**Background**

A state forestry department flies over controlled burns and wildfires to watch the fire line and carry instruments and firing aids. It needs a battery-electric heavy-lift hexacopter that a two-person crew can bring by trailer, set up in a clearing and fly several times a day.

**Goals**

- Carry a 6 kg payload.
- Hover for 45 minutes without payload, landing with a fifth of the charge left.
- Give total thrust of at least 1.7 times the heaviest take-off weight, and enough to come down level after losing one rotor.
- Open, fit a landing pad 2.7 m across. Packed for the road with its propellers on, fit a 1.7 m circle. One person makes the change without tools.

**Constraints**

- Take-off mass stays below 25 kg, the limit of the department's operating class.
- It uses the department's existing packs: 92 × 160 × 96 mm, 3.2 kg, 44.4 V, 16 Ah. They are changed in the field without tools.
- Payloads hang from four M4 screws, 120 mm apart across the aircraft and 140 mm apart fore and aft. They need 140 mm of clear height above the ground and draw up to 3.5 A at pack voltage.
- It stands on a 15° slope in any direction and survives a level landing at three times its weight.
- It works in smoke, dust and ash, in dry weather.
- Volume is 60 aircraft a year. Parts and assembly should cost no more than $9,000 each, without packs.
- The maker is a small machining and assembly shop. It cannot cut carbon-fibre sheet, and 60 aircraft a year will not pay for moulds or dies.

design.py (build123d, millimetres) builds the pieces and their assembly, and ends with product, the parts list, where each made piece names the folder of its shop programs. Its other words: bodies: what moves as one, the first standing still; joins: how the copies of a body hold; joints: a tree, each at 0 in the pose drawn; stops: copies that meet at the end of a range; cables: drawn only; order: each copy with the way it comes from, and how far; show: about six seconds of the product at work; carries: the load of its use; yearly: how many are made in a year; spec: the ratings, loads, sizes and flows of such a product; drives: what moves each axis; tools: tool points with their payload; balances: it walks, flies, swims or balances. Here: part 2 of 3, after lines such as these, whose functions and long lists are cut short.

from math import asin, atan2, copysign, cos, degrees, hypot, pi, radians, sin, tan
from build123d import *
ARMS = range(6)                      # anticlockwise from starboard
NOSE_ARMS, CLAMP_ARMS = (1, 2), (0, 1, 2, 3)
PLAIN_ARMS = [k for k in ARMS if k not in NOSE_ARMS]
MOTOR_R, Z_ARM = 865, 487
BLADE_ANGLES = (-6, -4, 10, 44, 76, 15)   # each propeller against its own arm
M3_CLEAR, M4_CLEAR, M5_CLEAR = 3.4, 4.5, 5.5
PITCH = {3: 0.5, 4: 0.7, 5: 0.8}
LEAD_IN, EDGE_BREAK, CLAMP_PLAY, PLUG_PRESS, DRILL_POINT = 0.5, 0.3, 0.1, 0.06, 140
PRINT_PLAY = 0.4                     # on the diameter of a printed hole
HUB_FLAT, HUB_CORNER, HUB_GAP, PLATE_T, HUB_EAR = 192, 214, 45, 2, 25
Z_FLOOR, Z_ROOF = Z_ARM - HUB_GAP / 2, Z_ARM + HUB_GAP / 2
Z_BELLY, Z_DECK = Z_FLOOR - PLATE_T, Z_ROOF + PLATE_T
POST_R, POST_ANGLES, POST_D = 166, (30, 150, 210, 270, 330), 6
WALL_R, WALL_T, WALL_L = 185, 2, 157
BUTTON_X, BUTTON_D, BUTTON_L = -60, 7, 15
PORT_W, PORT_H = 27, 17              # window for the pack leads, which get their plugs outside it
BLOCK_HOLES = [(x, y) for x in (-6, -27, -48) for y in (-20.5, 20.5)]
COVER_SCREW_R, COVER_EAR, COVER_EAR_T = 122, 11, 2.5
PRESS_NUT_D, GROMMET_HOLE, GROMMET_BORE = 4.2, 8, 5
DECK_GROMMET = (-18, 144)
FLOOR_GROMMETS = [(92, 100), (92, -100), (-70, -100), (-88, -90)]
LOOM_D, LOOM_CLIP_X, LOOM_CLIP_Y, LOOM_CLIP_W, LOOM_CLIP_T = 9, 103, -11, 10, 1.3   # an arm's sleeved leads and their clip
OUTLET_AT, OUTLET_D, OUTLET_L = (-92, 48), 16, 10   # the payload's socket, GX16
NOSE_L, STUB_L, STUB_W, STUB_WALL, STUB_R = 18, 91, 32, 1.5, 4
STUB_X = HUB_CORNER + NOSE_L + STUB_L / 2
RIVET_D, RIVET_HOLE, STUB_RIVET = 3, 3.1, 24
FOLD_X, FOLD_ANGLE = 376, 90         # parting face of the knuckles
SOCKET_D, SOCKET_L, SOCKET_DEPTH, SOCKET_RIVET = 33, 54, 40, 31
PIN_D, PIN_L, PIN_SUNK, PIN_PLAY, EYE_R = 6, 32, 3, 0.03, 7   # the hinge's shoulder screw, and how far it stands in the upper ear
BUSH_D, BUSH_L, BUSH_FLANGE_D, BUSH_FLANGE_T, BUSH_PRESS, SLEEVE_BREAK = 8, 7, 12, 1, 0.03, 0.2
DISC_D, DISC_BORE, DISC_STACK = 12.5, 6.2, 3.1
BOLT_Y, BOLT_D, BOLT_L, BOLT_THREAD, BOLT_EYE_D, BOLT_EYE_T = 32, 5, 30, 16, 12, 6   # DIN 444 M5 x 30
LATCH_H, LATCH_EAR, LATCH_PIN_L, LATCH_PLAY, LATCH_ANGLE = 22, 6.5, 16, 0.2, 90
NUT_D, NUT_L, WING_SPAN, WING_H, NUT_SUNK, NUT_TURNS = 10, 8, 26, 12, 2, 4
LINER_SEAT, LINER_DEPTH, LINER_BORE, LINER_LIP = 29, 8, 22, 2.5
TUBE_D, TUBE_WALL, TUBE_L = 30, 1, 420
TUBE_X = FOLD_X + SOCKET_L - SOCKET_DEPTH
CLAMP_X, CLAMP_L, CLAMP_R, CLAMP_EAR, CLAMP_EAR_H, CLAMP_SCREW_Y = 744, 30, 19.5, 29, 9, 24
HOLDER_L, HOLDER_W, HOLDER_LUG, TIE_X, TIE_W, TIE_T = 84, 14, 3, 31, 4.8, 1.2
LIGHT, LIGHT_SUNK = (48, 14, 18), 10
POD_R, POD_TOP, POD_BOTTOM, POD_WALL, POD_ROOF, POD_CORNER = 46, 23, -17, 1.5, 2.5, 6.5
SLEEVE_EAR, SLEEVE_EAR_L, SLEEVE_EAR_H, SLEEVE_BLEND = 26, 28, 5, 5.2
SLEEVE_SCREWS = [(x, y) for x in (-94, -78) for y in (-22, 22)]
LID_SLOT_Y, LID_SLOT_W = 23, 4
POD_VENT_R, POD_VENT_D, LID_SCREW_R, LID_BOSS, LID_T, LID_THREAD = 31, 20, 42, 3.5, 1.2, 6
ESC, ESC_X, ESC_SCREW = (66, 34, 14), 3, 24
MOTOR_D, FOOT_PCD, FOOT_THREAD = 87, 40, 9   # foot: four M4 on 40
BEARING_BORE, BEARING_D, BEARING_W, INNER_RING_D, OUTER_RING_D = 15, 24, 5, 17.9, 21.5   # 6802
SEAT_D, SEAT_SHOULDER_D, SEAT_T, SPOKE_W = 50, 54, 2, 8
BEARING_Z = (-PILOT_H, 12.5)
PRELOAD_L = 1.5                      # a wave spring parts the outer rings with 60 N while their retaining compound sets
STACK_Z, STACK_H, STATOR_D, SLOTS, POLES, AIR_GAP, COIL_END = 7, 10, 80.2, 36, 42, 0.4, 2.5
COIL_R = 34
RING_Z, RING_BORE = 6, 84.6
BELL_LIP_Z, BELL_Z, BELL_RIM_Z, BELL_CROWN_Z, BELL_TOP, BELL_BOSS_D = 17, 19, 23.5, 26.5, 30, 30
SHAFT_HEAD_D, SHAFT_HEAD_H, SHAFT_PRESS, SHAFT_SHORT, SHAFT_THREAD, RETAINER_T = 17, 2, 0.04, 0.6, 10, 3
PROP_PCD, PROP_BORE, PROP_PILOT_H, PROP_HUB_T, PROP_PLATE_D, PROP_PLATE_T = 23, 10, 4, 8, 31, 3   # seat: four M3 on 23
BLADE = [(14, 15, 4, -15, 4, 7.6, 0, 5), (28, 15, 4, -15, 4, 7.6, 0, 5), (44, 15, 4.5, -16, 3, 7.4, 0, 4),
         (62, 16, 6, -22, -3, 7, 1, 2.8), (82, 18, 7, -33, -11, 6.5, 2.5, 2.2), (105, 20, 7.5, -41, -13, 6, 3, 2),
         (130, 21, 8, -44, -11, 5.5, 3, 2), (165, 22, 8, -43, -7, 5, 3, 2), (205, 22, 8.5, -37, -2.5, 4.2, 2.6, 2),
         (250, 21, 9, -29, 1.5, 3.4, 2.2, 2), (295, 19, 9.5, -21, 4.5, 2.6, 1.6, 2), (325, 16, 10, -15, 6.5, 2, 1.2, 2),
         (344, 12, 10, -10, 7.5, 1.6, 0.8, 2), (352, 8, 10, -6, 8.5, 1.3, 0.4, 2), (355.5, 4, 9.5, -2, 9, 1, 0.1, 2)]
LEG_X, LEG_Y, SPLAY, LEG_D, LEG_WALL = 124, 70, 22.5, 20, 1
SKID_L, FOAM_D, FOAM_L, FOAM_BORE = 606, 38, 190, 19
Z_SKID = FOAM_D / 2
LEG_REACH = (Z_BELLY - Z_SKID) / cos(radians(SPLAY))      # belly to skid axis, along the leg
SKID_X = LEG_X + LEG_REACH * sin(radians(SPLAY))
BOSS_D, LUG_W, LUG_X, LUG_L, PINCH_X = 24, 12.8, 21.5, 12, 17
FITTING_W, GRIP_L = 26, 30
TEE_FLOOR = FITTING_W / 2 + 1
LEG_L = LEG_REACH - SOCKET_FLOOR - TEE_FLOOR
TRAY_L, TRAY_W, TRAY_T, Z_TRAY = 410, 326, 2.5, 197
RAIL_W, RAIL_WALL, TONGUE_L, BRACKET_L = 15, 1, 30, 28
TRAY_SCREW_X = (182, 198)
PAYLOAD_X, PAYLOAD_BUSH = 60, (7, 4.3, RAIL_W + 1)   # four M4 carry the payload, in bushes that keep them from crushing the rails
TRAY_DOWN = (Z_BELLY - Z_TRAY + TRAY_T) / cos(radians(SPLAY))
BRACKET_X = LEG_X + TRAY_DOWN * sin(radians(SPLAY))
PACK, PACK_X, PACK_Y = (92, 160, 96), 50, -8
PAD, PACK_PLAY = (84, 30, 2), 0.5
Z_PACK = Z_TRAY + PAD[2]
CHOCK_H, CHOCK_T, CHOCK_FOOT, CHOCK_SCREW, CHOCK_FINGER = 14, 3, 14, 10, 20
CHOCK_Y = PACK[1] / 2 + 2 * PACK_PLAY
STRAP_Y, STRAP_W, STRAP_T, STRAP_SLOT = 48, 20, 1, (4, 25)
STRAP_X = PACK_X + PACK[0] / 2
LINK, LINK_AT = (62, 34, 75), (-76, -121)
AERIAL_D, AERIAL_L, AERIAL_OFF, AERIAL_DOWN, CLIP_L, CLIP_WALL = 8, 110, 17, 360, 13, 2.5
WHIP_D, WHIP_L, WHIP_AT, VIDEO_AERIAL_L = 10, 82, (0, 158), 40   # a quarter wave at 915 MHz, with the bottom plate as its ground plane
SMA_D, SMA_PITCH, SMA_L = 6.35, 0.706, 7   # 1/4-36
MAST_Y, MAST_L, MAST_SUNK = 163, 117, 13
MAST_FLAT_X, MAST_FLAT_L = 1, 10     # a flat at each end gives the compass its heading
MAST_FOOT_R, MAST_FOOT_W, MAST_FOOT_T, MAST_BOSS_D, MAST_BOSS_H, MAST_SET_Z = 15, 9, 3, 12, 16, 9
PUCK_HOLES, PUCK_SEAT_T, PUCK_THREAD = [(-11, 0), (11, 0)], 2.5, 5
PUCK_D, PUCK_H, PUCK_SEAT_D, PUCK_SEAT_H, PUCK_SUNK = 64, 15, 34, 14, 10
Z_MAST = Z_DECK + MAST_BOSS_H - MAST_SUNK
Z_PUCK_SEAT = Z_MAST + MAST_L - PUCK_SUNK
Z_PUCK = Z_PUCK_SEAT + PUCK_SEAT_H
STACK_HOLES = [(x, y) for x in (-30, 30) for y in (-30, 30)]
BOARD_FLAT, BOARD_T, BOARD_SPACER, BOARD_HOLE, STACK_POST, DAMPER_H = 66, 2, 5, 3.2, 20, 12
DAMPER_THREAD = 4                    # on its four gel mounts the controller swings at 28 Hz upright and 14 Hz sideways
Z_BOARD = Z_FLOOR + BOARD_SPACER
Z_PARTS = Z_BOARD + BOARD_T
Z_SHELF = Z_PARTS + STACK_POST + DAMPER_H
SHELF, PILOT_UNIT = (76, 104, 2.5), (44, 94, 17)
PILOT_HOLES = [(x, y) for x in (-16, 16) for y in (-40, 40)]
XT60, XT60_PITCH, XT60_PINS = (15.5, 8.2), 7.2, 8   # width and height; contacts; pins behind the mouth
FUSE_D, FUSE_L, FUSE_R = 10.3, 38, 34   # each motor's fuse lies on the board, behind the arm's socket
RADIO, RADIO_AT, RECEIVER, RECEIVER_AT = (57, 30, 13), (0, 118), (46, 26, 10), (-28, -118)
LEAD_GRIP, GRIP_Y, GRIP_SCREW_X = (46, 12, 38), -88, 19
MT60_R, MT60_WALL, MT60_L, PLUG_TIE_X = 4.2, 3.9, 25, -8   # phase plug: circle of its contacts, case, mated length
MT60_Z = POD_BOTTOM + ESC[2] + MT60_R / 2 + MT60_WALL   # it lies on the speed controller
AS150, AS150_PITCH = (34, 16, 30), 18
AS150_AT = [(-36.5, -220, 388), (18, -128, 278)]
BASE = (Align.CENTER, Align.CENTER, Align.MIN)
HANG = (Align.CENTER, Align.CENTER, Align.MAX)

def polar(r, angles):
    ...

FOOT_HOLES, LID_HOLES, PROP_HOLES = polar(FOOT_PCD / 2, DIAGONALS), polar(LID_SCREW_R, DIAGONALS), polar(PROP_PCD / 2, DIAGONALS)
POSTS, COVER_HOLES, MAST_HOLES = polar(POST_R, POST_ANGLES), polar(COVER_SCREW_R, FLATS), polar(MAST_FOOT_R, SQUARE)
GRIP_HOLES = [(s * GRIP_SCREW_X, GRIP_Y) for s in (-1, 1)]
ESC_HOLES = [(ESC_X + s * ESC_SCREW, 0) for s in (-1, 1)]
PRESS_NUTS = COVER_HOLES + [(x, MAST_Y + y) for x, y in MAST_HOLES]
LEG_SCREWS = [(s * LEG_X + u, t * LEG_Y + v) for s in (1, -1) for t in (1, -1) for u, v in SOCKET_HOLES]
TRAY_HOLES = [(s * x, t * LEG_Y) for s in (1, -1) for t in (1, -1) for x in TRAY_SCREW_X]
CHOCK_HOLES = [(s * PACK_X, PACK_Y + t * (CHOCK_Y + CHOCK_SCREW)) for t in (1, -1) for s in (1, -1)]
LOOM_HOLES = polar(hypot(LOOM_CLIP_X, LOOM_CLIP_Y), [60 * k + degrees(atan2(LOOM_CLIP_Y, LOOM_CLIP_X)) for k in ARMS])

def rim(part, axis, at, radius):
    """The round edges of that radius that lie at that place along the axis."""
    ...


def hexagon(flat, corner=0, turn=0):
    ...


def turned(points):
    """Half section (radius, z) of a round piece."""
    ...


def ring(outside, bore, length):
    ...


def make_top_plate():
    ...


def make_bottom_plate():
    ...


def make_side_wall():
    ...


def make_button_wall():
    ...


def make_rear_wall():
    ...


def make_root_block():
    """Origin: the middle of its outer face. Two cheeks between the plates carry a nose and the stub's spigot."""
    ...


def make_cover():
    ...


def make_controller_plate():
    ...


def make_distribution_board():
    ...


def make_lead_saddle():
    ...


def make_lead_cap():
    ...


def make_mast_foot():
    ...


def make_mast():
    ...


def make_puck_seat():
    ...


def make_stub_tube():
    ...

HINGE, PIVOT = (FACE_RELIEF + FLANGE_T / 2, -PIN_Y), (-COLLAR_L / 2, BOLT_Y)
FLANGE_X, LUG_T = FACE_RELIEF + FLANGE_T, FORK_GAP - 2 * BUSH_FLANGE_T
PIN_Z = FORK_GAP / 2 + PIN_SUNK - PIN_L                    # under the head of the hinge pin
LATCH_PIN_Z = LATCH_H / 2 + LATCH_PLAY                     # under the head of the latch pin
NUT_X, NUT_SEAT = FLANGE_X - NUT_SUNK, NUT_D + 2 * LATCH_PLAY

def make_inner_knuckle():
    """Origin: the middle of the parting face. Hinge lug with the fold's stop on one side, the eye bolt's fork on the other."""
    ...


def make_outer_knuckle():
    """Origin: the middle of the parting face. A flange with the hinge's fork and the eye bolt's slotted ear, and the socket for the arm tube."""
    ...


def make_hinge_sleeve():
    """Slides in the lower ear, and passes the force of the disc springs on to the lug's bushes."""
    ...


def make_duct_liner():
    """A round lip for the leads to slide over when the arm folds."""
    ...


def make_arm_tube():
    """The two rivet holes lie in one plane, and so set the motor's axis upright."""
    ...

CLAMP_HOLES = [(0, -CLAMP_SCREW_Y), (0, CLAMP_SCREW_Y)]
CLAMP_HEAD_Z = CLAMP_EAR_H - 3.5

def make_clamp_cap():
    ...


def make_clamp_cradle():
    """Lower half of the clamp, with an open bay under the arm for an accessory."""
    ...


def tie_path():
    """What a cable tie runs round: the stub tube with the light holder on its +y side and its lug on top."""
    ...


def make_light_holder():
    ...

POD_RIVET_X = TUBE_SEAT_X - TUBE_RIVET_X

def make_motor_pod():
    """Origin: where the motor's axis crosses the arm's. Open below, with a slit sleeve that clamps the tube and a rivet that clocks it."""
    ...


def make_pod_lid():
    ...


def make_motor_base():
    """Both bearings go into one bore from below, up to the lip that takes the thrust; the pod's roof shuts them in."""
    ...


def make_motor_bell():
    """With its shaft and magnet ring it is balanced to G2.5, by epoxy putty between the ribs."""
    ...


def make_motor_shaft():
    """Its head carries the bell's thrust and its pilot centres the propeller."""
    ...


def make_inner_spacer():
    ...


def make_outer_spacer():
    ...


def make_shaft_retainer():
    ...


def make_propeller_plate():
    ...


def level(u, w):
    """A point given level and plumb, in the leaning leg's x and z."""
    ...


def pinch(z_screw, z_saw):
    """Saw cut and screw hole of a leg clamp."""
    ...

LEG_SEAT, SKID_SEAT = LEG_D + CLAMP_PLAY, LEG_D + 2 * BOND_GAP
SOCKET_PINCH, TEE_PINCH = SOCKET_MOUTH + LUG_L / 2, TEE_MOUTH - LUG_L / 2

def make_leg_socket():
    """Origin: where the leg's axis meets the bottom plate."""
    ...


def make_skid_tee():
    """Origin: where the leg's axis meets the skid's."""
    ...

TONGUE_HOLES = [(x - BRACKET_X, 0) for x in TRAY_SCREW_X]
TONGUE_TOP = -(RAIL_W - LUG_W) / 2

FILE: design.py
def make_tray_bracket():
    """Origin: the leg's axis, level with the tray's underside. Its tongue goes into a rail, and a rivet sets its height on the leg."""
    end, r = TRAY_L / 2 - BRACKET_X - TONGUE_L, BOSS_D / 2
    top, low = TONGUE_TOP, TONGUE_TOP - LUG_W
    with BuildPart() as p:
        with BuildSketch(Plane.XZ) as side:
            Polygon(level(end, top - 1), level(end, low + 1), level(end + 1, low), level(-r / 2, low), level(-r / 2, top), level(end + 1, top), align=None)
            with Locations(((LUG_X - r) / 2, 0)):
                Rectangle(LUG_X + r, BRACKET_L)
            fillet([v for v in side.vertices() if abs(v.X + r) < 0.01 and abs(v.Y) < BRACKET_L / 2 - 0.01], 3.5)
        extrude(amount=LUG_W / 2, both=True)
        Box(BOSS_D, BOSS_D, BRACKET_L)
        Hole(LEG_SEAT / 2)
        chamfer(rim(p.part, Axis.Z, -BRACKET_L / 2, LEG_SEAT / 2), LEAD_IN)
        pinch(0, 0)
        Cylinder(RIVET_HOLE / 2, BOSS_D, rotation=(-90, 0, 0), align=BASE, mode=Mode.SUBTRACT)
        with Locations(Rot(0, SPLAY, 0)), Locations(*TONGUE_HOLES):
            Hole(3 / 2)              # M3
    return p.part


def make_leg():
    with BuildPart() as p:
        add(ring(LEG_D, LEG_D - 2 * LEG_WALL, LEG_L))
        with Locations((0, 0, LEG_REACH - TEE_FLOOR - TRAY_DOWN)):
            Cylinder(RIVET_HOLE / 2, LEG_D, rotation=(-90, 0, 0), align=BASE, mode=Mode.SUBTRACT)
    return p.part


def make_skid():
    with BuildPart() as p:
        with BuildSketch(Plane.XZ):
            Circle(LEG_D / 2)
            Circle(LEG_D / 2 - LEG_WALL, mode=Mode.SUBTRACT)
        extrude(amount=SKID_L / 2, both=True)
        with GridLocations(0, 2 * LEG_Y, 1, 2):
            Cylinder(RIVET_HOLE / 2, LEG_D, align=HANG, mode=Mode.SUBTRACT)
    return p.part


def make_skid_sleeve():
    return ring(FOAM_D, FOAM_BORE, FOAM_L)


RAIL_HOLES = [(s * x, 0) for s in (-1, 1) for x in TRAY_SCREW_X]


def make_tray_rail():
    with BuildPart() as p:
        Box(TRAY_L, RAIL_W, RAIL_W)
        Box(TRAY_L, RAIL_W - 2 * RAIL_WALL, RAIL_W - 2 * RAIL_WALL, mode=Mode.SUBTRACT)
        with Locations(*RAIL_HOLES):
            Cylinder(M3_CLEAR / 2, RAIL_W, align=BASE, mode=Mode.SUBTRACT)
        with Locations(Plane.XZ), GridLocations(2 * PAYLOAD_X, 0, 2, 1):
            Hole(PAYLOAD_BUSH[0] / 2 + 0.1)
    return p.part


def make_tray():
    with BuildPart() as p:
        with BuildSketch():
            RectangleRounded(TRAY_L, TRAY_W, 3)
            with GridLocations(2 * STRAP_X + STRAP_SLOT[0], 2 * STRAP_Y, 2, 2):
                SlotOverall(STRAP_SLOT[1], STRAP_SLOT[0], rotation=90, mode=Mode.SUBTRACT)
            with Locations((-PACK_X, 0), (PACK_X, 0)):    # windows under the packs
                RectangleRounded(64, 60, 10, mode=Mode.SUBTRACT)
        extrude(amount=TRAY_T)
        with Locations(*TRAY_HOLES, *CHOCK_HOLES):
            Hole(M3_CLEAR / 2)
        with Locations(LINK_AT):
            Hole(WHIP_D / 2 + 1)
    return p.part


def make_pack_stop():
    """Origin: the foot of the face that the packs' ends meet. Its three fingers hold the packs apart and in line."""
    between, outside = 2 * (PACK_X - PACK_PLAY) - PACK[0], STRAP_X + PACK_PLAY
    with BuildPart() as p:
        with BuildSketch(Plane.YZ):
            Polygon((0, 0), (CHOCK_FOOT, 0), (CHOCK_FOOT, CHOCK_T), (CHOCK_T + 2, CHOCK_T), (CHOCK_T, CHOCK_T + 2), (CHOCK_T, CHOCK_H), (1, CHOCK_H), (0, CHOCK_H - 2), align=None)
        extrude(amount=outside + CHOCK_T, both=True)
        with BuildSketch(Plane.XZ.offset(-CHOCK_T)):
            with Locations((0, CHOCK_H / 2)):
                Rectangle(between, CHOCK_H)
        extrude(amount=CHOCK_T + CHOCK_FINGER)
        with BuildSketch(Plane.XZ.offset(-CHOCK_T)):
            with Locations((0, CHOCK_H / 2)), GridLocations(2 * outside + CHOCK_T, 0, 2, 1):
                Rectangle(CHOCK_T, CHOCK_H)
        extrude(amount=CHOCK_T + CHOCK_FINGER / 2)
        with Locations((-PACK_X, CHOCK_SCREW), (PACK_X, CHOCK_SCREW)):
            Hole(M3_CLEAR / 2)
    return p.part


def make_pack_pad():
    with BuildPart() as p:
        with BuildSketch():
            RectangleRounded(*PAD[:2], 3)
        extrude(amount=PAD[2])
    return p.part


def make_aerial_clip():
    """A collar on the leg, and across it a sleeve for the aerial's root."""
    with BuildPart() as p:
        Cylinder(LEG_D / 2 + CLIP_WALL, CLIP_L)
        with Locations((-AERIAL_OFF / 2, 0, 0)):
            Box(AERIAL_OFF, LEG_D, CLIP_L - 2 * CLIP_WALL)
        with Locations(Pos(-AERIAL_OFF, 0, 0) * Rot(90, 0, 0)):
            Cylinder(AERIAL_D / 2 + CLIP_WALL, LEG_D)
            Hole((AERIAL_D + PRINT_PLAY) / 2)
        Hole((LEG_D + PRINT_PLAY) / 2)
    return p.part


# ================================================================ bought units
def blade_section(row, side):
    x, lead_y, lead_z, trail_y, trail_z, thick, camber, full = row
    points = []
    for i in range(16):
        u = side * cos(i * pi / 8)   # 1 at the leading edge
        half = copysign(thick / 2, 8 - i) * (1 - abs(u) ** full) ** (1 / full) * (1 + 0.45 * u * (full < 3))
        points.append((side * x, side * (lead_y + trail_y + u * (lead_y - trail_y)) / 2, (lead_z + trail_z + u * (lead_z - trail_z)) / 2 + camber * (1 - u * u) + half))
    return Face(Wire([Edge.make_spline([Vector(q) for q in skin], parameters=list(range(9))) for skin in (points[:9], points[8:] + points[:1])]))


def make_propeller_ccw():
    sections = [blade_section(row, -1) for row in reversed(BLADE)] + [blade_section(row, 1) for row in BLADE]
    with BuildPart() as p:
        loft(sections)
        Cylinder(PROP_PLATE_D / 2 + 0.5, PROP_HUB_T, align=BASE)
        Hole(PROP_BORE / 2)
        with Locations(*PROP_HOLES):
            Hole(M3_CLEAR / 2)
    return p.part


def make_propeller_cw():
    with BuildPart() as p:
        add(mirror(make_propeller_ccw(), Plane.XZ, mode=Mode.PRIVATE))
    return p.part


def make_stator():
    with BuildPart() as p:
        with BuildSketch(Plane.XY.offset(STACK_Z)):
            Circle(STATOR_D / 2)
            Circle(SEAT_D / 2, mode=Mode.SUBTRACT)
            with PolarLocations(COIL_R + 2, SLOTS, 180 / SLOTS):
                Rectangle(15, 1.6, mode=Mode.SUBTRACT)
        extrude(amount=STACK_H)
        with Locations((0, 0, STACK_Z + STACK_H / 2)), PolarLocations(COIL_R, SLOTS):
            Box(9, 4.4, STACK_H + 2 * COIL_END)
    return p.part


def make_magnet_ring():
    inner = STATOR_D / 2 + AIR_GAP
    with BuildPart() as p:
        with BuildSketch(Plane.XY.offset(RING_Z)):
            Circle(MOTOR_D / 2)
            Circle(RING_BORE / 2, mode=Mode.SUBTRACT)
        extrude(amount=BELL_Z - RING_Z)
        with Locations((0, 0, STACK_Z)), PolarLocations(inner + 1, POLES):
            Box(2, 5, STACK_H, align=BASE)
    return p.part


def unit(size, corner=2, holes=()):
    """A cased electronic unit; holes are M3, in its underside."""
    with BuildPart() as p:
        with BuildSketch():
            RectangleRounded(*size[:2], corner)
        extrude(amount=size[2])
        chamfer(p.edges().group_by(Axis.Z)[-1], corner / 2)
        if holes:
            with Locations(*holes):
                Cylinder(3 / 2, 6, align=BASE, mode=Mode.SUBTRACT)
    return p.part


def make_flight_controller():
    with BuildPart() as p:
        add(unit(PILOT_UNIT, 3, PILOT_HOLES))
        with Locations((0, 0, PILOT_UNIT[2])):
            add(unit((38, 38, 14), 3))
    return p.part


def make_pack():
    with BuildPart() as p:
        Box(*PACK, align=BASE)
        fillet(p.edges(), 4)
    return p.part


def make_strap():
    """Round both packs and under the tray, with its buckle on top."""
    top = PAD[2] + PACK[2]
    with BuildPart() as p:
        with BuildSketch(Plane.XZ):
            with Locations((0, (top - TRAY_T) / 2)):
                RectangleRounded(2 * (STRAP_X + STRAP_T), top + TRAY_T + 2 * STRAP_T, 0.1 + STRAP_T)
                RectangleRounded(2 * STRAP_X, top + TRAY_T, 0.1, mode=Mode.SUBTRACT)
        extrude(amount=STRAP_W / 2, both=True)
        with BuildSketch(Plane.XY.offset(top + STRAP_T)):
            with Locations((PACK_X - 10, 0)):
                RectangleRounded(18, STRAP_W + 7, 4)
                RectangleRounded(12, STRAP_W + 1, 1.5, mode=Mode.SUBTRACT)
        extrude(amount=3)
    return p.part


def make_puck():
    with BuildPart() as p:
        Cylinder(PUCK_D / 2, PUCK_H, align=BASE)
        fillet(p.edges().sort_by(Axis.Z)[-1], 6)
        fillet(p.edges().sort_by(Axis.Z)[0], 4)
        with Locations(*PUCK_HOLES):
            Cylinder(3 / 2, PUCK_THREAD, align=BASE, mode=Mode.SUBTRACT)
    return p.part


def make_light():
    with BuildPart() as p:
        Box(*LIGHT, align=(Align.CENTER, Align.MIN, Align.CENTER))
        fillet(p.edges().group_by(Axis.Y)[-1], 3)
    return p.part


def make_cable_tie():
    with BuildPart() as p:
        with BuildSketch(Plane.YZ):
            add(tie_path())
            offset(amount=TIE_T)
            add(tie_path(), mode=Mode.SUBTRACT)
        extrude(amount=TIE_W / 2, both=True)
        with Locations((0, 8, STUB_W / 2 + HOLDER_LUG + TIE_T)):
            Box(TIE_W + 3, 8, 5, align=BASE)
    return p.part


def keyed(width, height, plane):
    """The section of a two-pole plug: two corners cut off on the minus side."""
    with BuildSketch(plane) as s:
        Rectangle(width, height)
        chamfer(s.vertices().group_by(Axis.X)[0], height / 3)
    return s.sketch


def make_xt60_socket():
    """Origin: the board's edge; the mouth points along +x."""
    with BuildPart() as p:
        with Locations((0, 0, XT60[1] / 2)):
            Box(XT60_PINS + 2, *XT60, align=(Align.MAX, Align.CENTER, Align.CENTER))
        extrude(Pos(0, 0, XT60[1] / 2) * keyed(XT60[0] - 2 + PLUG_PRESS, XT60[1] - 2, Plane.YZ), 7.5, dir=(1, 0, 0))
    return p.part


def make_xt60_plug():
    with BuildPart() as p:
        extrude(Pos(0, 0, XT60[1] / 2) * keyed(*XT60, Plane.YZ), 20, dir=(1, 0, 0))
        extrude(Pos(0, 0, XT60[1] / 2) * keyed(XT60[0] - 2, XT60[1] - 2, Plane.YZ), 8, dir=(1, 0, 0), mode=Mode.SUBTRACT)
    return p.part


def make_as150_socket():
    with BuildPart() as p:
        extrude(keyed(*AS150[:2], Plane.XY), -AS150[2] + 6)
        extrude(keyed(AS150[0] - 2 + PLUG_PRESS, AS150[1] - 2, Plane.XY), 10)
    return p.part


def make_as150_plug():
    with BuildPart() as p:
        extrude(keyed(*AS150[:2], Plane.XY), AS150[2])
        extrude(keyed(AS150[0] - 2, AS150[1] - 2, Plane.XY), 10.5, mode=Mode.SUBTRACT)
    return p.part


def make_motor_fuse():
    """A cartridge along x, on a solder tab at each end."""
    with BuildPart() as p:
        with Locations((0, 0, FUSE_D / 2 + 0.5)):
            Cylinder(FUSE_D / 2, FUSE_L, rotation=(0, 90, 0))
        with GridLocations(FUSE_L - 6, 0, 2, 1):
            Box(5, 6, FUSE_D / 2, align=BASE)
    return p.part


MT60_PINS = polar(MT60_R, (210, 90, 330))


def trefoil(wall, x):
    with BuildSketch(Plane.YZ.offset(x)) as s:
        Polygon(*MT60_PINS, align=None)
        offset(amount=wall)
    return s.sketch


def make_phase_socket():
    with BuildPart() as p:
        extrude(trefoil(MT60_WALL, -MT60_L / 2), 9, dir=(1, 0, 0))
        extrude(trefoil(MT60_WALL - 1 + PLUG_PRESS / 2, -MT60_L / 2), 16, dir=(1, 0, 0))
    return p.part


def make_phase_plug():
    with BuildPart() as p:
        extrude(trefoil(MT60_WALL, MT60_L / 2), MT60_L - 9, dir=(-1, 0, 0))
        extrude(trefoil(MT60_WALL - 1, -MT60_L / 2), 16.5, dir=(1, 0, 0), mode=Mode.SUBTRACT)
    return p.part


def make_plug_tie():
    """Round the phase socket and the speed controller, and through the lid's slots."""
    slot, edge, roof = LID_SLOT_Y - LID_SLOT_W / 2, ESC[1] / 2, POD_BOTTOM + ESC[2]
    half = [(slot, POD_BOTTOM - LID_T), (slot, POD_BOTTOM), (edge, roof - 1.5), (edge - 1.5, roof), (2, MT60_Z + MT60_R + MT60_WALL)]
    with BuildPart() as p:
        with BuildSketch(Plane.YZ):
            path = Polygon(*half, *[(-y, z) for y, z in reversed(half)], align=None)
            offset(amount=TIE_T)
            add(path, mode=Mode.SUBTRACT)
        extrude(amount=TIE_W / 2, both=True)
        with Locations((0, LID_SLOT_Y + 1, POD_BOTTOM + 0.5)):
            Box(TIE_W + 3, 6, 5, align=BASE)
    return p.part


def make_loom_clip():
    """A P-clip round an arm's leads; it stands on z = 0."""
    with BuildPart() as p:
        with BuildSketch(Plane.YZ):
            Rectangle(4 - LOOM_CLIP_Y, 2 * LOOM_CLIP_T, align=(Align.MAX, Align.MIN))
            with Locations((0, LOOM_D / 2 + LOOM_CLIP_T)):
                Circle(LOOM_D / 2 + LOOM_CLIP_T - 0.05)
                Circle(LOOM_D / 2, mode=Mode.SUBTRACT)
        extrude(amount=LOOM_CLIP_W / 2, both=True)
        with Locations((0, LOOM_CLIP_Y)):
            Hole(M3_CLEAR / 2)
    return p.part


def make_arming_button():
    with BuildPart() as p:
        revolve(turned([(0, -BUTTON_L), (BUTTON_D / 2, -BUTTON_L), (BUTTON_D / 2, 0), (4.5, 0), (4, 1.2), (2, 1.2), (2, 2.5), (0, 2.5)]), Axis.Z)
    return p.part


def panel_nut(d, flats):
    with BuildPart() as p:
        extrude(hexagon(flats / 2), 2)
        Hole(d / 2)
    return p.part


def make_payload_socket():
    r = OUTLET_D / 2
    with BuildPart() as p:
        revolve(turned([(0, OUTLET_L), (0, 0), (r - 1.5, 0), (r - 1.5, -8), (r, -8), (r, -2), (r + 1.5, -2), (r + 1.5, 0), (r, 0), (r, OUTLET_L)]), Axis.Z)
    return p.part


def make_video_link():
    with BuildPart() as p:
        add(unit(LINK))
        Cylinder(SMA_D / 2, SMA_L + 2, align=BASE, mode=Mode.SUBTRACT)
    return p.part


def make_grommet():
    r, hole = GROMMET_BORE / 2, GROMMET_HOLE / 2
    with BuildPart() as p:
        revolve(turned([(r, -1.5), (hole + 1, -1.5), (hole + 1, 0), (hole, 0), (hole, PLATE_T), (hole + 1, PLATE_T), (hole + 1, PLATE_T + 1.5), (r, PLATE_T + 1.5)]), Axis.Z)
    return p.part


def make_lead_grommet():
    with BuildPart() as p:
        with BuildSketch():
            RectangleRounded(PORT_W, PORT_H, 4)
        extrude(amount=WALL_T)
        with BuildSketch(Plane.XY.offset(-1.2), Plane.XY.offset(WALL_T)):
            RectangleRounded(PORT_W + 2, PORT_H + 2, 5)
        extrude(amount=1.2)
        with BuildSketch():
            RectangleRounded(PORT_W - 2, PORT_H - 2, 3)
        extrude(amount=2 * WALL_T, both=True, mode=Mode.SUBTRACT)
    return p.part


def make_damper():
    with BuildPart() as p:
        Cylinder(4, DAMPER_H, align=BASE)
        Cylinder(3 / 2, 6, align=HANG)
        with Locations((0, 0, DAMPER_H)):
            Hole(3 / 2, DAMPER_THREAD)
    return p.part


def standoff(length):
    with BuildPart() as p:
        extrude(hexagon(POST_D / 2 - 0.25), length)
        for z, align in ((0, BASE), (length, HANG)):
            with Locations((0, 0, z)):
                Cylinder(3 / 2, 9, align=align, mode=Mode.SUBTRACT)
    return p.part


def make_aerial():
    with BuildPart() as p:
        Cylinder(AERIAL_D / 2, AERIAL_L, align=HANG)
        fillet(p.edges().sort_by(Axis.Z)[0], 3)
    return p.part


def whip(length):
    """An aerial that hangs from its threaded stud."""
    with BuildPart() as p:
        Cylinder(WHIP_D / 2, length, align=HANG)
        fillet(p.edges().sort_by(Axis.Z)[0], 3)
        Cylinder(SMA_D / 2, SMA_L, align=BASE)
    return p.part


def make_skid_plug():
    with BuildPart() as p:
        Cylinder(LEG_D / 2 - LEG_WALL + PLUG_PRESS, 10, align=HANG)
        Cylinder(LEG_D / 2, 2, align=BASE)
    return p.part


# ================================================================ standard parts
def cap_screw(d, length):
    """ISO 4762."""
    head, key = {3: (5.5, 2.5), 4: (7, 3)}[d]
    with BuildPart() as p:
        Cylinder(head / 2, d, align=BASE)
        chamfer(p.edges().sort_by(Axis.Z)[-1], d / 10)
        Cylinder(d / 2, length, align=HANG)
        extrude(Pos(0, 0, d) * hexagon(key / 2), -0.55 * d, mode=Mode.SUBTRACT)
    return p.part


def button_screw(d, length):
    """ISO 7380."""
    head, key, high = 1.9 * d, {3: 2, 5: 3}[d], 0.55 * d
    with BuildPart() as p:
        revolve(turned([(0, -length), (d / 2, -length), (d / 2, 0), (head / 2, 0), (head / 2, 0.15 * high), (0.4 * head, 0.6 * high), (0.23 * head, high), (0, high)]), Axis.Z)
        extrude(Pos(0, 0, high) * hexagon(key / 2), -0.6 * high, mode=Mode.SUBTRACT)
    return p.part


def lock_nut(d):
    """ISO 10511."""
    flats, body, high = {3: (5.5, 2.4, 4), 4: (7, 3.2, 5)}[d]
    with BuildPart() as p:
        extrude(hexagon(flats / 2, turn=30), body)
        Cylinder(flats / 2 - 0.2, high, align=BASE)
        Hole(d / 2)
    return p.part


def make_set_screw():
    with BuildPart() as p:
        Cylinder(3 / 2, 5, align=HANG)
        extrude(hexagon(0.75), -1.5, mode=Mode.SUBTRACT)
    return p.part


def make_press_nut():
    with BuildPart() as p:
        Cylinder(6.3 / 2, 1.5, align=BASE)
        Cylinder(PRESS_NUT_D / 2, 0.9, align=HANG)
        Hole(3 / 2)
    return p.part


def shoulder_screw(d, length, thread):
    """Its thread is one size under the shoulder."""
    with BuildPart() as p:
        Cylinder(d / 2 + 2, 4, align=BASE)
        Cylinder(d / 2, length, align=HANG)
        Cylinder((d - 1) / 2, length + thread, align=HANG)
        chamfer([p.edges().sort_by(Axis.Z)[end] for end in (0, -1)], 0.4)
        extrude(Pos(0, 0, 4) * hexagon(d / 4), -2.4, mode=Mode.SUBTRACT)
    return p.part


def make_hinge_bush():
    """Origin: under its flange."""
    with BuildPart() as p:
        Cylinder(BUSH_FLANGE_D / 2, BUSH_FLANGE_T, align=BASE)
        Cylinder((BUSH_D + BUSH_PRESS) / 2, BUSH_L - BUSH_FLANGE_T, align=HANG)
        Hole((PIN_D + PIN_PLAY) / 2)
        chamfer(rim(p.part, Axis.Z, BUSH_FLANGE_T, BUSH_FLANGE_D / 2) + rim(p.part, Axis.Z, BUSH_FLANGE_T - BUSH_L, (BUSH_D + BUSH_PRESS) / 2), 0.3)
    return p.part


def make_eye_bolt():
    """DIN 444. Origin: its eye; the shank points along +x."""
    with BuildPart() as p:
        Cylinder(BOLT_EYE_D / 2, BOLT_EYE_T)
        Cylinder(BOLT_D / 2, BOLT_L, rotation=(0, 90, 0), align=BASE)
        Hole((BOLT_D + PIN_PLAY) / 2)
    return p.part


def make_wing_nut():
    with BuildPart() as p:
        revolve(turned([(0, 0), (NUT_D / 2 - 0.3, 0), (NUT_D / 2, 0.3), (NUT_D / 2, NUT_SUNK + 1), (NUT_D / 2 - 1, NUT_L), (0, NUT_L)]), Axis.Z)
        with BuildSketch(Plane.YZ):
            Polygon((3, NUT_SUNK + 0.5), (NUT_D / 2 + 1, NUT_SUNK + 1), (WING_SPAN / 2, WING_H / 2), (WING_SPAN / 2, WING_H), (WING_SPAN / 2 - 4, WING_H + 1), (3, NUT_L - 1), align=None)
            mirror(about=Plane.YZ)
        extrude(amount=1.2, both=True)
        Hole(BOLT_D / 2)
    return p.part


def rivet(grip):
    r = RIVET_D / 2
    with BuildPart() as p:
        revolve(turned([(0, -grip - 1.8), (1.7, -grip - 1.2), (2.6, -grip), (r, -grip), (r, 0), (2.6, 0), (1.7, 1.2), (0, 1.8)]), Axis.Z)
    return p.part


STUB_GRIP, TUBE_GRIP, LEG_GRIP, SKID_GRIP = 3.8, 2.8, 3.4, 4.4


# ================================================================ places
def arm(k, x=0, y=0, z=0):
    """Along arm k, x from the hub's axis."""
    return Rot(0, 0, 60 * k) * Pos(x, y, Z_ARM + z)


def hinge(k, z=0):
    return arm(k, FOLD_X) * Pos(*HINGE, z)


def latch_nut(k):
    """z runs along the eye bolt."""
    return arm(k, FOLD_X + NUT_X, BOLT_Y) * Rot(0, 90, 0)


def motor(k, z=0):
    return arm(k, MOTOR_R, 0, POD_TOP + z)


def rotor(k, z=0):
    return motor(k, z) * Rot(0, 0, BLADE_ANGLES[k])


def leg(j, down=0):
    """On leg j (starboard front, starboard rear, port front, port rear), so far under the belly."""
    side, end = (1, 1, -1, -1)[j], (1, -1, 1, -1)[j]
    return Pos(side * LEG_X, end * LEG_Y, Z_BELLY) * Rot(0, 0, 90 - 90 * side) * Rot(0, -SPLAY, 0) * Pos(0, 0, -down)


def pinch_at(j, down):
    """Under the head of a pinch screw; the heads face away from the other leg."""
    return leg(j, down) * Pos(PINCH_X, 0, 0) * Rot((-90, 90, 90, -90)[j], 0, 0) * Pos(0, 0, LUG_W / 2)


def clip_at(j):
    """The aerial points along +y: ahead on the front leg, inboard on the rear one."""
    return leg(j, AERIAL_DOWN) * Rot(0, 0, 90 * j)


def skid_end(side, end):
    return Pos(side * SKID_X, end * SKID_L / 2, Z_SKID) * Rot(-90 * end, 0, 0)


def wall(turn):
    """Turned from the rear wall; z points outward."""
    return Rot(0, 0, turn) * Pos(0, -WALL_R, Z_ARM) * Rot(90, 0, 0)


def light(k):
    """+y points to the tail."""
    return arm(k, STUB_X) * Rot(0, 0, 180 - 60 * k)


LEGS, LIGHT_ARMS, SIDE_WALLS = range(4), (0, 3), (120, 180, 240, 300)
SKID_ENDS = [(side, end) for side in (1, -1) for end in (1, -1)]
PINCHES = (TRAY_DOWN, LEG_REACH - TEE_PINCH, -SOCKET_PINCH)
UNDER = Rot(180, 0, 0)

if __name__ == "__main__":
    block, stub, inner, outer, tube = make_root_block(), make_stub_tube(), make_inner_knuckle(), make_outer_knuckle(), make_arm_tube()
    pod, lid, base, bell, shaft = make_motor_pod(), make_pod_lid(), make_motor_base(), make_motor_bell(), make_motor_shaft()
    stator, magnets, esc = make_stator(), make_magnet_ring(), unit(ESC, 3, [(x - ESC_X, y) for x, y in ESC_HOLES])

    inner_ring, outer_ring = ring(INNER_RING_D, BEARING_BORE, BEARING_W), ring(BEARING_D, INNER_RING_D + 0.4, BEARING_W)
    inner_spacer, outer_spacer, retainer = make_inner_spacer(), make_outer_spacer(), make_shaft_retainer()
    prop_cw, prop_ccw, prop_plate = make_propeller_cw(), make_propeller_ccw(), make_propeller_plate()
    stub_rivet, tube_rivet, leg_rivet, skid_rivet = (rivet(grip) for grip in (STUB_GRIP, TUBE_GRIP, LEG_GRIP, SKID_GRIP))
    hinge_pin, bush, hinge_sleeve, discs = shoulder_screw(PIN_D, PIN_L, PIN_D), make_hinge_bush(), make_hinge_sleeve(), ring(DISC_D, DISC_BORE, DISC_STACK)
    latch_pin, eye_bolt, wing_nut, liner = shoulder_screw(BOLT_D, LATCH_PIN_L, BOLT_D), make_eye_bolt(), make_wing_nut(), make_duct_liner()
    wave_spring, plug_tie, loom_clip = ring(BEARING_D - 0.2, OUTER_RING_D, PRELOAD_L), make_plug_tie(), make_loom_clip()
    pack_stop, pad, payload_bush = make_pack_stop(), make_pack_pad(), ring(*PAYLOAD_BUSH)
    cap, cradle, holder, lamp, tie = make_clamp_cap(), make_clamp_cradle(), make_light_holder(), make_light(), make_cable_tie()
    socket, tee, bracket, strut, skid, foam, plug = make_leg_socket(), make_skid_tee(), make_tray_bracket(), make_leg(), make_skid(), make_skid_sleeve(), make_skid_plug()
    rail, pack, strap, clip, aerial = make_tray_rail(), make_pack(), make_strap(), make_aerial_clip(), make_aerial()
    side_wall, post, stack_post, spacer, damper = make_side_wall(), standoff(HUB_GAP), standoff(STACK_POST), ring(POST_D, BOARD_HOLE, BOARD_SPACER), make_damper()
    xt60_socket, xt60_plug, as150_socket, as150_plug, grommet = make_xt60_socket(), make_xt60_plug(), make_as150_socket(), make_as150_plug(), make_grommet()
    phase_socket, phase_plug, fuse = make_phase_socket(), make_phase_plug(), make_motor_fuse()
    m3x8, m3x10, m3x16, m3x20, m3x45, m4x10, m4x20 = (cap_screw(*size) for size in ((3, 8), (3, 10), (3, 16), (3, 20), (3, 45), (4, 10), (4, 20)))
    b3x6, b3x12, b3x16, b5x10 = (button_screw(*size) for size in ((3, 6), (3, 12), (3, 16), (5, 10)))
    nut3, nut4, press_nut = lock_nut(3), lock_nut(4), make_press_nut()
    assembly = Compound(children=[
        Pos(0, 0, Z_BELLY) * make_bottom_plate(),  # Bottom plate-1
        Pos(0, 0, Z_ROOF) * make_top_plate(),  # Top plate-1
        *[wall(a) * side_wall for a in SIDE_WALLS],  # Side wall
        wall(60) * make_button_wall(),  # Button wall-1
        wall(0) * make_rear_wall(),  # Rear wall-1
        wall(0) * make_lead_grommet(),  # Lead grommet-1
        wall(60) * Pos(BUTTON_X, 0, WALL_T) * make_arming_button(),  # Arming button-1
        wall(60) * Pos(BUTTON_X, 0, 0) * UNDER * panel_nut(BUTTON_D, 9),  # Button nut-1
        *[Pos(x, y, Z_FLOOR) * post for x, y in POSTS],  # Hub standoff
        *[arm(k, HUB_CORNER + x, y, Z_DECK - Z_ARM) * m3x8 for k in ARMS for x, y in BLOCK_HOLES],  # Top screw
        *[Pos(x, y, Z_DECK) * m3x8 for x, y in POSTS],  # Top screw
        *[arm(k, HUB_CORNER + x, y, Z_BELLY - Z_ARM) * UNDER * m3x8 for k in ARMS for x, y in BLOCK_HOLES],  # Bottom screw
        *[Pos(x, y, Z_BELLY) * UNDER * m3x8 for x, y in POSTS],  # Bottom screw
        *[Pos(x, y, Z_ROOF) * UNDER * press_nut for x, y in PRESS_NUTS],  # Press nut
        Pos(*DECK_GROMMET, Z_ROOF) * grommet,  # Grommet-1
        *[Pos(x, y, Z_BELLY) * grommet for x, y in FLOOR_GROMMETS],  # Grommet
        Pos(0, 0, Z_DECK) * make_cover(),  # Cover-1
        *[Pos(x, y, Z_DECK + COVER_EAR_T) * m3x8 for x, y in COVER_HOLES],  # Cover screw
        Pos(0, MAST_Y, Z_DECK) * make_mast_foot(),  # Mast foot-1
        *[Pos(x, MAST_Y + y, Z_DECK + MAST_FOOT_T) * m3x8 for x, y in MAST_HOLES],  # Mast screw
        Pos(0, MAST_Y, Z_MAST) * make_mast(),  # Mast-1
        Pos(MAST_FLAT_X + 5, MAST_Y, Z_DECK + MAST_SET_Z) * Rot(0, 90, 0) * make_set_screw(),  # Mast set screw-1
        Pos(0, MAST_Y, Z_PUCK_SEAT) * make_puck_seat(),  # Puck seat-1
        Pos(0, MAST_Y, Z_PUCK) * make_puck(),  # Satellite puck-1
        *[Pos(x, MAST_Y + y, Z_PUCK - PUCK_SEAT_T) * UNDER * b3x6 for x, y in PUCK_HOLES],  # Puck screw
        *[Pos(x, y, Z_FLOOR) * spacer for x, y in STACK_HOLES],  # Board spacer
        Pos(0, 0, Z_BOARD) * make_distribution_board(),  # Distribution board-1
        *[arm(k, FUSE_R, 0, Z_PARTS - Z_ARM) * fuse for k in ARMS],  # Motor fuse
        *[arm(k, BOARD_FLAT, 0, Z_PARTS - Z_ARM) * xt60_socket for k in ARMS],  # Arm socket
        *[arm(k, BOARD_FLAT, 0, Z_PARTS - Z_ARM) * xt60_plug for k in ARMS],  # Arm plug
        *[Pos(x, y, Z_PARTS) * stack_post for x, y in STACK_HOLES],  # Board standoff
        *[Pos(x, y, Z_BELLY) * UNDER * m3x16 for x, y in STACK_HOLES],  # Board screw
        *[Pos(x, y, Z_SHELF - DAMPER_H) * damper for x, y in STACK_HOLES],  # Damper
        Pos(0, 0, Z_SHELF) * make_controller_plate(),  # Controller plate-1
        *[Pos(x, y, Z_SHELF + SHELF[2]) * b3x6 for x, y in STACK_HOLES],  # Damper screw
        Pos(0, 0, Z_SHELF + SHELF[2]) * make_flight_controller(),  # Flight controller-1
        *[Pos(x, y, Z_SHELF) * UNDER * b3x6 for x, y in PILOT_HOLES],  # Controller screw
        Pos(*RADIO_AT, Z_FLOOR) * unit(RADIO),  # Telemetry radio-1
        Pos(*RECEIVER_AT, Z_FLOOR) * unit(RECEIVER),  # Receiver-1
        Pos(*WHIP_AT, Z_BELLY) * whip(WHIP_L),  # Telemetry aerial-1
        Pos(*WHIP_AT, Z_FLOOR) * panel_nut(SMA_D, 8),  # Aerial nut-1
        Pos(*OUTLET_AT, Z_BELLY) * make_payload_socket(),  # Payload socket-1
        Pos(*OUTLET_AT, Z_FLOOR) * panel_nut(OUTLET_D, 19),  # Socket nut-1
        *[arm(k, LOOM_CLIP_X, 0, Z_FLOOR - Z_ARM) * loom_clip for k in ARMS],  # Loom clip
        *[Pos(x, y, Z_FLOOR + 2 * LOOM_CLIP_T) * m3x8 for x, y in LOOM_HOLES],  # Clip screw
        *[Pos(x, y, Z_BELLY) * UNDER * press_nut for x, y in LOOM_HOLES],  # Clip nut
        Pos(0, GRIP_Y, Z_FLOOR) * make_lead_saddle(),  # Lead saddle-1
        Pos(0, GRIP_Y, Z_FLOOR) * make_lead_cap(),  # Lead cap-1
        *[Pos(x, y, Z_BELLY) * UNDER * m3x45 for x, y in GRIP_HOLES],  # Grip screw
        *[Pos(x, y, Z_FLOOR + LEAD_GRIP[2]) * nut3 for x, y in GRIP_HOLES],  # Grip nut
        *[arm(k, HUB_CORNER) * block for k in PLAIN_ARMS],  # Root block
        *[arm(k, HUB_CORNER) * block for k in NOSE_ARMS],  # Nose root block
        *[arm(k, STUB_X) * stub for k in PLAIN_ARMS],  # Stub tube
        *[arm(k, STUB_X) * stub for k in NOSE_ARMS],  # Nose stub tube
        *[arm(k, STUB_X + s * (STUB_L / 2 - STUB_RIVET), 0, -STUB_W / 2) * UNDER * stub_rivet for k in ARMS for s in (-1, 1)],  # Stub rivet
        *[arm(k, FOLD_X) * inner for k in PLAIN_ARMS],  # Inner knuckle
        *[arm(k, FOLD_X) * inner for k in NOSE_ARMS],  # Nose inner knuckle
        *[arm(k, FOLD_X) * outer for k in PLAIN_ARMS],  # Outer knuckle
        *[arm(k, FOLD_X) * outer for k in NOSE_ARMS],  # Nose outer knuckle
        *[arm(k, FOLD_X + side * LINER_DEPTH) * Rot(0, -90 * side, 0) * liner for k in ARMS for side in (-1, 1)],  # Duct liner
        *[hinge(k) * Rot(side, 0, 0) * Pos(0, 0, LUG_T / 2) * bush for k in ARMS for side in (0, 180)],  # Hinge bush
        *[hinge(k, PIN_Z + DISC_STACK) * hinge_sleeve for k in ARMS],  # Hinge sleeve
        *[hinge(k, PIN_Z) * discs for k in ARMS],  # Hinge spring
        *[hinge(k, PIN_Z) * UNDER * hinge_pin for k in ARMS],  # Hinge pin
        *[arm(k, FOLD_X) * Pos(*PIVOT) * eye_bolt for k in ARMS],  # Latch bolt
        *[arm(k, FOLD_X) * Pos(*PIVOT, LATCH_PIN_Z) * latch_pin for k in ARMS],  # Latch pin
        *[latch_nut(k) * wing_nut for k in ARMS],  # Latch nut
        *[arm(k, TUBE_X) * tube for k in PLAIN_ARMS],  # Arm tube
        *[arm(k, TUBE_X) * tube for k in NOSE_ARMS],  # Nose arm tube
        *[arm(k, FOLD_X + SOCKET_RIVET, 0, SOCKET_D / 2) * tube_rivet for k in ARMS],  # Tube rivet
        *[arm(k, MOTOR_R) * pod for k in ARMS],  # Motor pod
        *[arm(k, MOTOR_R + POD_RIVET_X, 0, -SOCKET_D / 2) * UNDER * tube_rivet for k in ARMS],  # Pod rivet
        *[arm(k, MOTOR_R + x, y, SLEEVE_EAR_H) * m3x10 for k in ARMS for x, y in SLEEVE_SCREWS],  # Sleeve screw
        *[arm(k, MOTOR_R, 0, POD_BOTTOM - LID_T) * lid for k in ARMS],  # Pod lid
        *[arm(k, MOTOR_R + x, y, POD_BOTTOM - LID_T) * UNDER * b3x6 for k in ARMS for x, y in LID_HOLES],  # Lid screw
        *[arm(k, MOTOR_R + ESC_X, 0, POD_BOTTOM) * esc for k in ARMS],  # Speed controller
        *[arm(k, MOTOR_R + x, y, POD_BOTTOM - LID_T) * UNDER * b3x6 for k in ARMS for x, y in ESC_HOLES],  # Heat sink screw
        *[arm(k, MOTOR_R, 0, MT60_Z) * phase_socket for k in ARMS],  # Phase socket
        *[arm(k, MOTOR_R, 0, MT60_Z) * phase_plug for k in ARMS],  # Phase plug
        *[arm(k, MOTOR_R + PLUG_TIE_X) * plug_tie for k in ARMS],  # Plug tie
        *[motor(k) * base for k in ARMS],  # Motor base
        *[motor(k, -POD_ROOF) * Pos(x, y) * UNDER * m4x10 for k in ARMS for x, y in FOOT_HOLES],  # Motor screw
        *[motor(k) * stator for k in ARMS],  # Stator
        *[motor(k, z) * outer_ring for k in ARMS for z in BEARING_Z],  # Bearing outer ring
        *[motor(k, z) * inner_ring for k in ARMS for z in BEARING_Z],  # Bearing inner ring
        *[motor(k, BEARING_Z[0] + BEARING_W) * wave_spring for k in ARMS],  # Bearing spring
        *[motor(k, BEARING_Z[0] + BEARING_W + PRELOAD_L) * outer_spacer for k in ARMS],  # Outer spacer
        *[motor(k, BEARING_Z[0] + BEARING_W) * inner_spacer for k in ARMS],  # Inner spacer
        *[rotor(k) * bell for k in ARMS],  # Motor bell
        *[rotor(k) * magnets for k in ARMS],  # Magnet ring
        *[rotor(k) * shaft for k in ARMS],  # Motor shaft
        *[rotor(k, BEARING_Z[0] - RETAINER_T) * retainer for k in ARMS],  # Shaft retainer
        *[rotor(k, BEARING_Z[0] - RETAINER_T) * UNDER * b5x10 for k in ARMS],  # Shaft screw
        *[rotor(k, BELL_TOP) * prop_cw for k in ARMS[::2]],  # Propeller CW
        *[rotor(k, BELL_TOP) * prop_ccw for k in ARMS[1::2]],  # Propeller CCW
        *[rotor(k, BELL_TOP + PROP_HUB_T) * prop_plate for k in ARMS],  # Propeller plate
        *[rotor(k, BELL_TOP + PROP_HUB_T + PROP_PLATE_T) * Pos(x, y) * b3x16 for k in ARMS for x, y in PROP_HOLES],  # Propeller screw
        *[arm(k, CLAMP_X) * cap for k in CLAMP_ARMS],  # Clamp cap
        *[arm(k, CLAMP_X) * cradle for k in CLAMP_ARMS],  # Clamp cradle
        *[arm(k, CLAMP_X + x, y, CLAMP_HEAD_Z) * m3x20 for k in CLAMP_ARMS for x, y in CLAMP_HOLES],  # Clamp screw
        *[arm(k, CLAMP_X + x, y, -CLAMP_EAR_H) * UNDER * nut3 for k in CLAMP_ARMS for x, y in CLAMP_HOLES],  # Clamp nut
        *[light(k) * holder for k in LIGHT_ARMS],  # Light holder
        light(LIGHT_ARMS[0]) * Pos(0, STUB_W / 2 + HOLDER_W - LIGHT_SUNK) * lamp,  # Starboard light-1
        light(LIGHT_ARMS[1]) * Pos(0, STUB_W / 2 + HOLDER_W - LIGHT_SUNK) * lamp,  # Port light-1
        *[light(k) * Pos(x, 0) * tie for k in LIGHT_ARMS for x in (-TIE_X, TIE_X)],  # Cable tie
        *[leg(j) * socket for j in LEGS],  # Leg socket
        *[Pos(x, y, Z_FLOOR) * m4x10 for x, y in LEG_SCREWS],  # Leg screw
        *[leg(j, LEG_REACH - TEE_FLOOR) * strut for j in LEGS],  # Leg
        *[leg(j, LEG_REACH) * tee for j in LEGS],  # Skid tee
        *[leg(j, TRAY_DOWN) * bracket for j in LEGS],  # Tray bracket
        *[pinch_at(j, down) * m4x20 for down in PINCHES for j in LEGS],  # Pinch screw
        *[pinch_at(j, down) * Pos(0, 0, -LUG_W) * UNDER * nut4 for down in PINCHES for j in LEGS],  # Pinch nut
        *[leg(j, TRAY_DOWN) * Rot(-90, 0, 0) * Pos(0, 0, BOSS_D / 2) * leg_rivet for j in LEGS],  # Leg rivet
        *[leg(j, LEG_REACH + FITTING_W / 2) * UNDER * skid_rivet for j in LEGS],  # Skid rivet
        *[Pos(side * SKID_X, 0, Z_SKID) * Rot(0, -side * SPLAY, 0) * skid for side in (1, -1)],  # Skid
        *[skid_end(*place) * UNDER * foam for place in SKID_ENDS],  # Skid sleeve
        *[skid_end(*place) * plug for place in SKID_ENDS],  # Skid plug
        *[clip_at(j) * clip for j in LEGS[:2]],  # Aerial clip
        *[clip_at(j) * Pos(-AERIAL_OFF, -LEG_D / 2) * Rot(90, 0, 0) * aerial for j in LEGS[:2]],  # Aerial
        *[Pos(0, end * LEG_Y, Z_TRAY - TRAY_T - RAIL_W / 2) * rail for end in (1, -1)],  # Tray rail
        *[Pos(side * PAYLOAD_X, end * LEG_Y + PAYLOAD_BUSH[2] / 2, Z_TRAY - TRAY_T - RAIL_W / 2) * Rot(90, 0, 0) * payload_bush for end in (1, -1) for side in (1, -1)],  # Payload bush
        Pos(0, 0, Z_TRAY - TRAY_T) * make_tray(),  # Tray-1
        *[Pos(x, y, Z_TRAY) * b3x12 for x, y in TRAY_HOLES],  # Tray screw
        *[Pos(0, PACK_Y, Z_TRAY) * Rot(0, 0, turn) * Pos(0, CHOCK_Y) * pack_stop for turn in (0, 180)],  # Pack stop
        *[Pos(x, y, Z_TRAY + CHOCK_T) * b3x12 for x, y in CHOCK_HOLES],  # Stop screw
        *[Pos(x, y, Z_TRAY - TRAY_T) * UNDER * nut3 for x, y in CHOCK_HOLES],  # Stop nut
        *[Pos(side * PACK_X, end * STRAP_Y, Z_TRAY) * pad for side in (-1, 1) for end in (1, -1)],  # Pack pad
        *[Pos(side * PACK_X, PACK_Y, Z_PACK) * pack for side in (-1, 1)],  # Battery pack
        *[Pos(0, end * STRAP_Y, Z_TRAY) * strap for end in (1, -1)],  # Strap
        Pos(*LINK_AT, Z_TRAY) * make_video_link(),  # Video link-1
        Pos(*LINK_AT, Z_TRAY) * whip(VIDEO_AERIAL_L),  # Video aerial-1
        *[Pos(*at) * as150_socket for at in AS150_AT],  # Pack socket
        *[Pos(*at) * as150_plug for at in AS150_AT],  # Pack plug
    ])


# ================================================================ product
def point(place, x=0, y=0, z=0):
    return [round(v, 3) for v in (place * Pos(x, y, z)).position]


def way(place, x, y, z):
    return [round(v, 5) for v in ((place * Pos(x, y, z)).position - place.position).normalized()]


def on_arm(piece, k):
    """The copy on arm k of a piece that has its own colour on the nose arms."""
    return f"Nose {piece.lower()}-{NOSE_ARMS.index(k) + 1}" if k in NOSE_ARMS else f"{piece}-{PLAIN_ARMS.index(k) + 1}"


def copies(piece, count, lot=0):
    """That many copies, after so many lots of as many."""
    return [f"{piece}-{lot * count + i + 1}" for i in range(count)]


def propeller(k):
    return f"Propeller {'CCW' if k % 2 else 'CW'}-{k // 2 + 1}"


def made(folder, material, finish):
    return {"folder": folder, "material": material, "finish": finish}


def bought(name, finish, material, grams, **more):
    return {"bought": name, "finish": finish, "material": material, "grams": grams, **more}


def thread(d, pitch, start, end, male=False):
    """On the piece's z axis."""
    return {"male": male, "d": d, "pitch": pitch, "from": [0, 0, start], "to": [0, 0, end]}


def m3(x, y, start, end, male=False):
    return {"male": male, "d": 3, "pitch": PITCH[3], "from": [x, y, start], "to": [x, y, end]}


def put(what, side=None, travel=30, **more):
    step = {"put": what if isinstance(what, list) else [what], **more}
    return {**step, "from": list(side), "travel": travel} if side else step


UP, DOWN, WORLD = (0, 0, 1), (0, 0, -1), Location()
AL6061, AL7075 = "aluminium 6061-T6", "aluminium 7075-T6"
LAMINATE = "phenolic laminate"
HUB_SHEET = AL6061
CARBON, TWILL, GREEN, BRIGHT = "#44464b plastic", "#2a2b2f plastic", "#86d63a plastic", "aluminium"   # the green is a film on the carbon tubes
BLACK, RED, GREY, SLATE = (f"{colour} anodised aluminium" for colour in ("#2a2b2f", "#c0392b", "#55575c", "#44464b"))


def carbon_tube(section, length, grams, finish=TWILL):
    """A stock section, which its seller cuts to length and drills."""
    return bought(f"roll-wrapped carbon-fibre tube {section}, {length:.0f} long", finish, "carbon fibre", grams)


pieces = {
    "Top plate": made("top_plate", HUB_SHEET, SLATE),
    "Bottom plate": made("bottom_plate", HUB_SHEET, SLATE),
    "Side wall": made("side_wall", LAMINATE, CARBON),
    "Button wall": made("button_wall", LAMINATE, CARBON),
    "Rear wall": made("rear_wall", LAMINATE, CARBON),
    "Controller plate": made("controller_plate", LAMINATE, CARBON),
    "Tray": made("tray", LAMINATE, CARBON),
    "Cover": made("cover", "PA12", "#4d5057 plastic"),
    "Distribution board": made("distribution_board", "FR4", "green plastic"),
    "Mast foot": made("mast_foot", AL6061, BRIGHT),
    "Mast": made("mast", AL7075, BLACK),
    "Lead saddle": made("lead_saddle", "PA12", "black plastic"),
    "Lead cap": made("lead_cap", "PA12", "black plastic"),
    "Puck seat": made("puck_seat", "PA12", "white plastic"),
    "Root block": made("root_block", AL6061, BLACK),
    "Nose root block": made("root_block", AL6061, RED),
    "Inner knuckle": made("inner_knuckle", AL6061, BLACK),
    "Nose inner knuckle": made("inner_knuckle", AL6061, RED),
    "Outer knuckle": made("outer_knuckle", AL6061, BLACK),
    "Nose outer knuckle": made("outer_knuckle", AL6061, RED),
    "Hinge sleeve": made("hinge_sleeve", "stainless steel 303", "stainless steel"),
    "Duct liner": made("duct_liner", "PA12", "black plastic"),
    "Motor pod": made("motor_pod", AL6061, BLACK),
    "Pod lid": made("pod_lid", "aluminium 5052-H32", BLACK),
    "Motor base": made("motor_base", AL6061, BRIGHT),
    "Motor bell": made("motor_bell", AL6061, BRIGHT),
    "Motor shaft": made("motor_shaft", "stainless steel 303", "stainless steel"),
    "Inner spacer": made("inner_spacer", AL6061, BRIGHT),
    "Outer spacer": made("outer_spacer", AL6061, BRIGHT),
    "Shaft retainer": made("shaft_retainer", "stainless steel 303", "stainless steel"),
    "Propeller plate": made("propeller_plate", AL6061, GREY),
    "Clamp cap": made("clamp_cap", "PA12", "#e0282e plastic"),
    "Clamp cradle": made("clamp_cradle", "PA12", "#e0282e plastic"),
    "Light holder": made("light_holder", "PA12", "black plastic"),
    "Aerial clip": made("aerial_clip", "PA12", "black plastic"),
    "Leg socket": made("leg_socket", AL6061, BLACK),
    "Skid tee": made("skid_tee", AL6061, BLACK),
    "Tray bracket": made("tray_bracket", AL6061, BLACK),
    "Pack stop": made("pack_stop", "PA12", "black plastic"),
    "Pack pad": made("pack_pad", "rubber EPDM", "black rubber"),
    "Skid sleeve": made("skid_sleeve", "foam", "black rubber"),
    "Stub tube": carbon_tube(f"{STUB_W} x {STUB_W} x {STUB_WALL}", STUB_L, 25),
    "Nose stub tube": carbon_tube(f"{STUB_W} x {STUB_W} x {STUB_WALL}", STUB_L, 25, GREEN),
    "Arm tube": carbon_tube(f"{TUBE_D} x {TUBE_WALL}", TUBE_L, 59),
    "Nose arm tube": carbon_tube(f"{TUBE_D} x {TUBE_WALL}", TUBE_L, 59, GREEN),
    "Leg": carbon_tube(f"{LEG_D} x {LEG_WALL}", LEG_L, 42),
    "Skid": carbon_tube(f"{LEG_D} x {LEG_WALL}", SKID_L, 56),
    "Tray rail": carbon_tube(f"{RAIL_W} x {RAIL_W} x {RAIL_WALL}", TRAY_L, 35),
    "Stator": bought("frameless outrunner motor 8110, 36N42P, 100 rpm/V, 48 V 1500 W", "copper", "copper", 115),   # copper on laminated iron
    "Magnet ring": bought("frameless outrunner motor 8110, 36N42P, 100 rpm/V, 48 V 1500 W", "blackened steel", "steel", 62),   # neodymium in a steel ring
    "Bearing outer ring": {"bought": "BEARING 6802"},   # the shielded kind
    "Bearing inner ring": {"bought": "BEARING 6802"},
    "Bearing spring": bought(f"wave spring for a {BEARING_D} mm bearing, 3 free, 60 N at {PRELOAD_L}", "stainless steel", "stainless spring steel 301", 0.4),
    "Propeller CW": bought("carbon propeller 28 x 9.2 in, clockwise", "#2c2f36 plastic", "carbon fibre", 92),
    "Propeller CCW": bought("carbon propeller 28 x 9.2 in, anticlockwise", "#2c2f36 plastic", "carbon fibre", 92),
    "Speed controller": bought("brushless speed controller 12S 60 A, potted", "black plastic", "aluminium", 62, threads=[m3(x - ESC_X, y, 0, 6) for x, y in ESC_HOLES]),
    "Flight controller": bought("flight controller on carrier, triple IMU, 5 V 3 W", "#e8731a plastic", "ABS", 75, threads=[m3(x, y, 0, 6) for x, y in PILOT_HOLES]),
    "Satellite puck": bought("GNSS receiver with compass, CAN, 5 V 1 W", "white plastic", "ASA", 49, threads=[m3(x, y, 0, PUCK_THREAD) for x, y in PUCK_HOLES]),
    "Telemetry radio": bought("telemetry radio 902-928 MHz, 5 V 4 W", "grey plastic", "aluminium", 22),
    "Receiver": bought("control receiver 2.4 GHz with aerial diversity, 5 V 0.5 W", "black plastic", "ABS", 15),
    "Video link": bought("video transmitter 5.8 GHz, 12-60 V 8 W", "#3d4440 paint", "aluminium", 110, threads=[thread(SMA_D, SMA_PITCH, 0, SMA_L + 2)]),
    "Aerial": bought(f"2.4 GHz dipole aerial {AERIAL_D} x {AERIAL_L} with coaxial lead", "dark grey plastic", "ABS", 10),
    "Telemetry aerial": bought("915 MHz quarter-wave aerial, panel mount, with coaxial lead", "dark grey plastic", "TPE", 12, threads=[thread(SMA_D, SMA_PITCH, 0, SMA_L, True)]),
    "Video aerial": bought("5.8 GHz dipole aerial, SMA", "dark grey plastic", "TPE", 6, threads=[thread(SMA_D, SMA_PITCH, 0, SMA_L, True)]),
    "Aerial nut": bought("panel nut 1/4-36", "zinc steel", "steel", 0.4, threads=[thread(SMA_D, SMA_PITCH, 0, 2)]),
    "Payload socket": bought("GX16 eight-pole panel socket, 5 A", "chrome", "zinc", 11, threads=[thread(OUTLET_D, 1, 0, OUTLET_L, True)]),
    "Socket nut": bought("panel nut M16 x 1", "zinc steel", "steel", 2, threads=[thread(OUTLET_D, 1, 0, 2)]),
    "Starboard light": bought("LED navigation light, blue, 5 V 1.5 W", "#2a4cff plastic", "PC", 12),
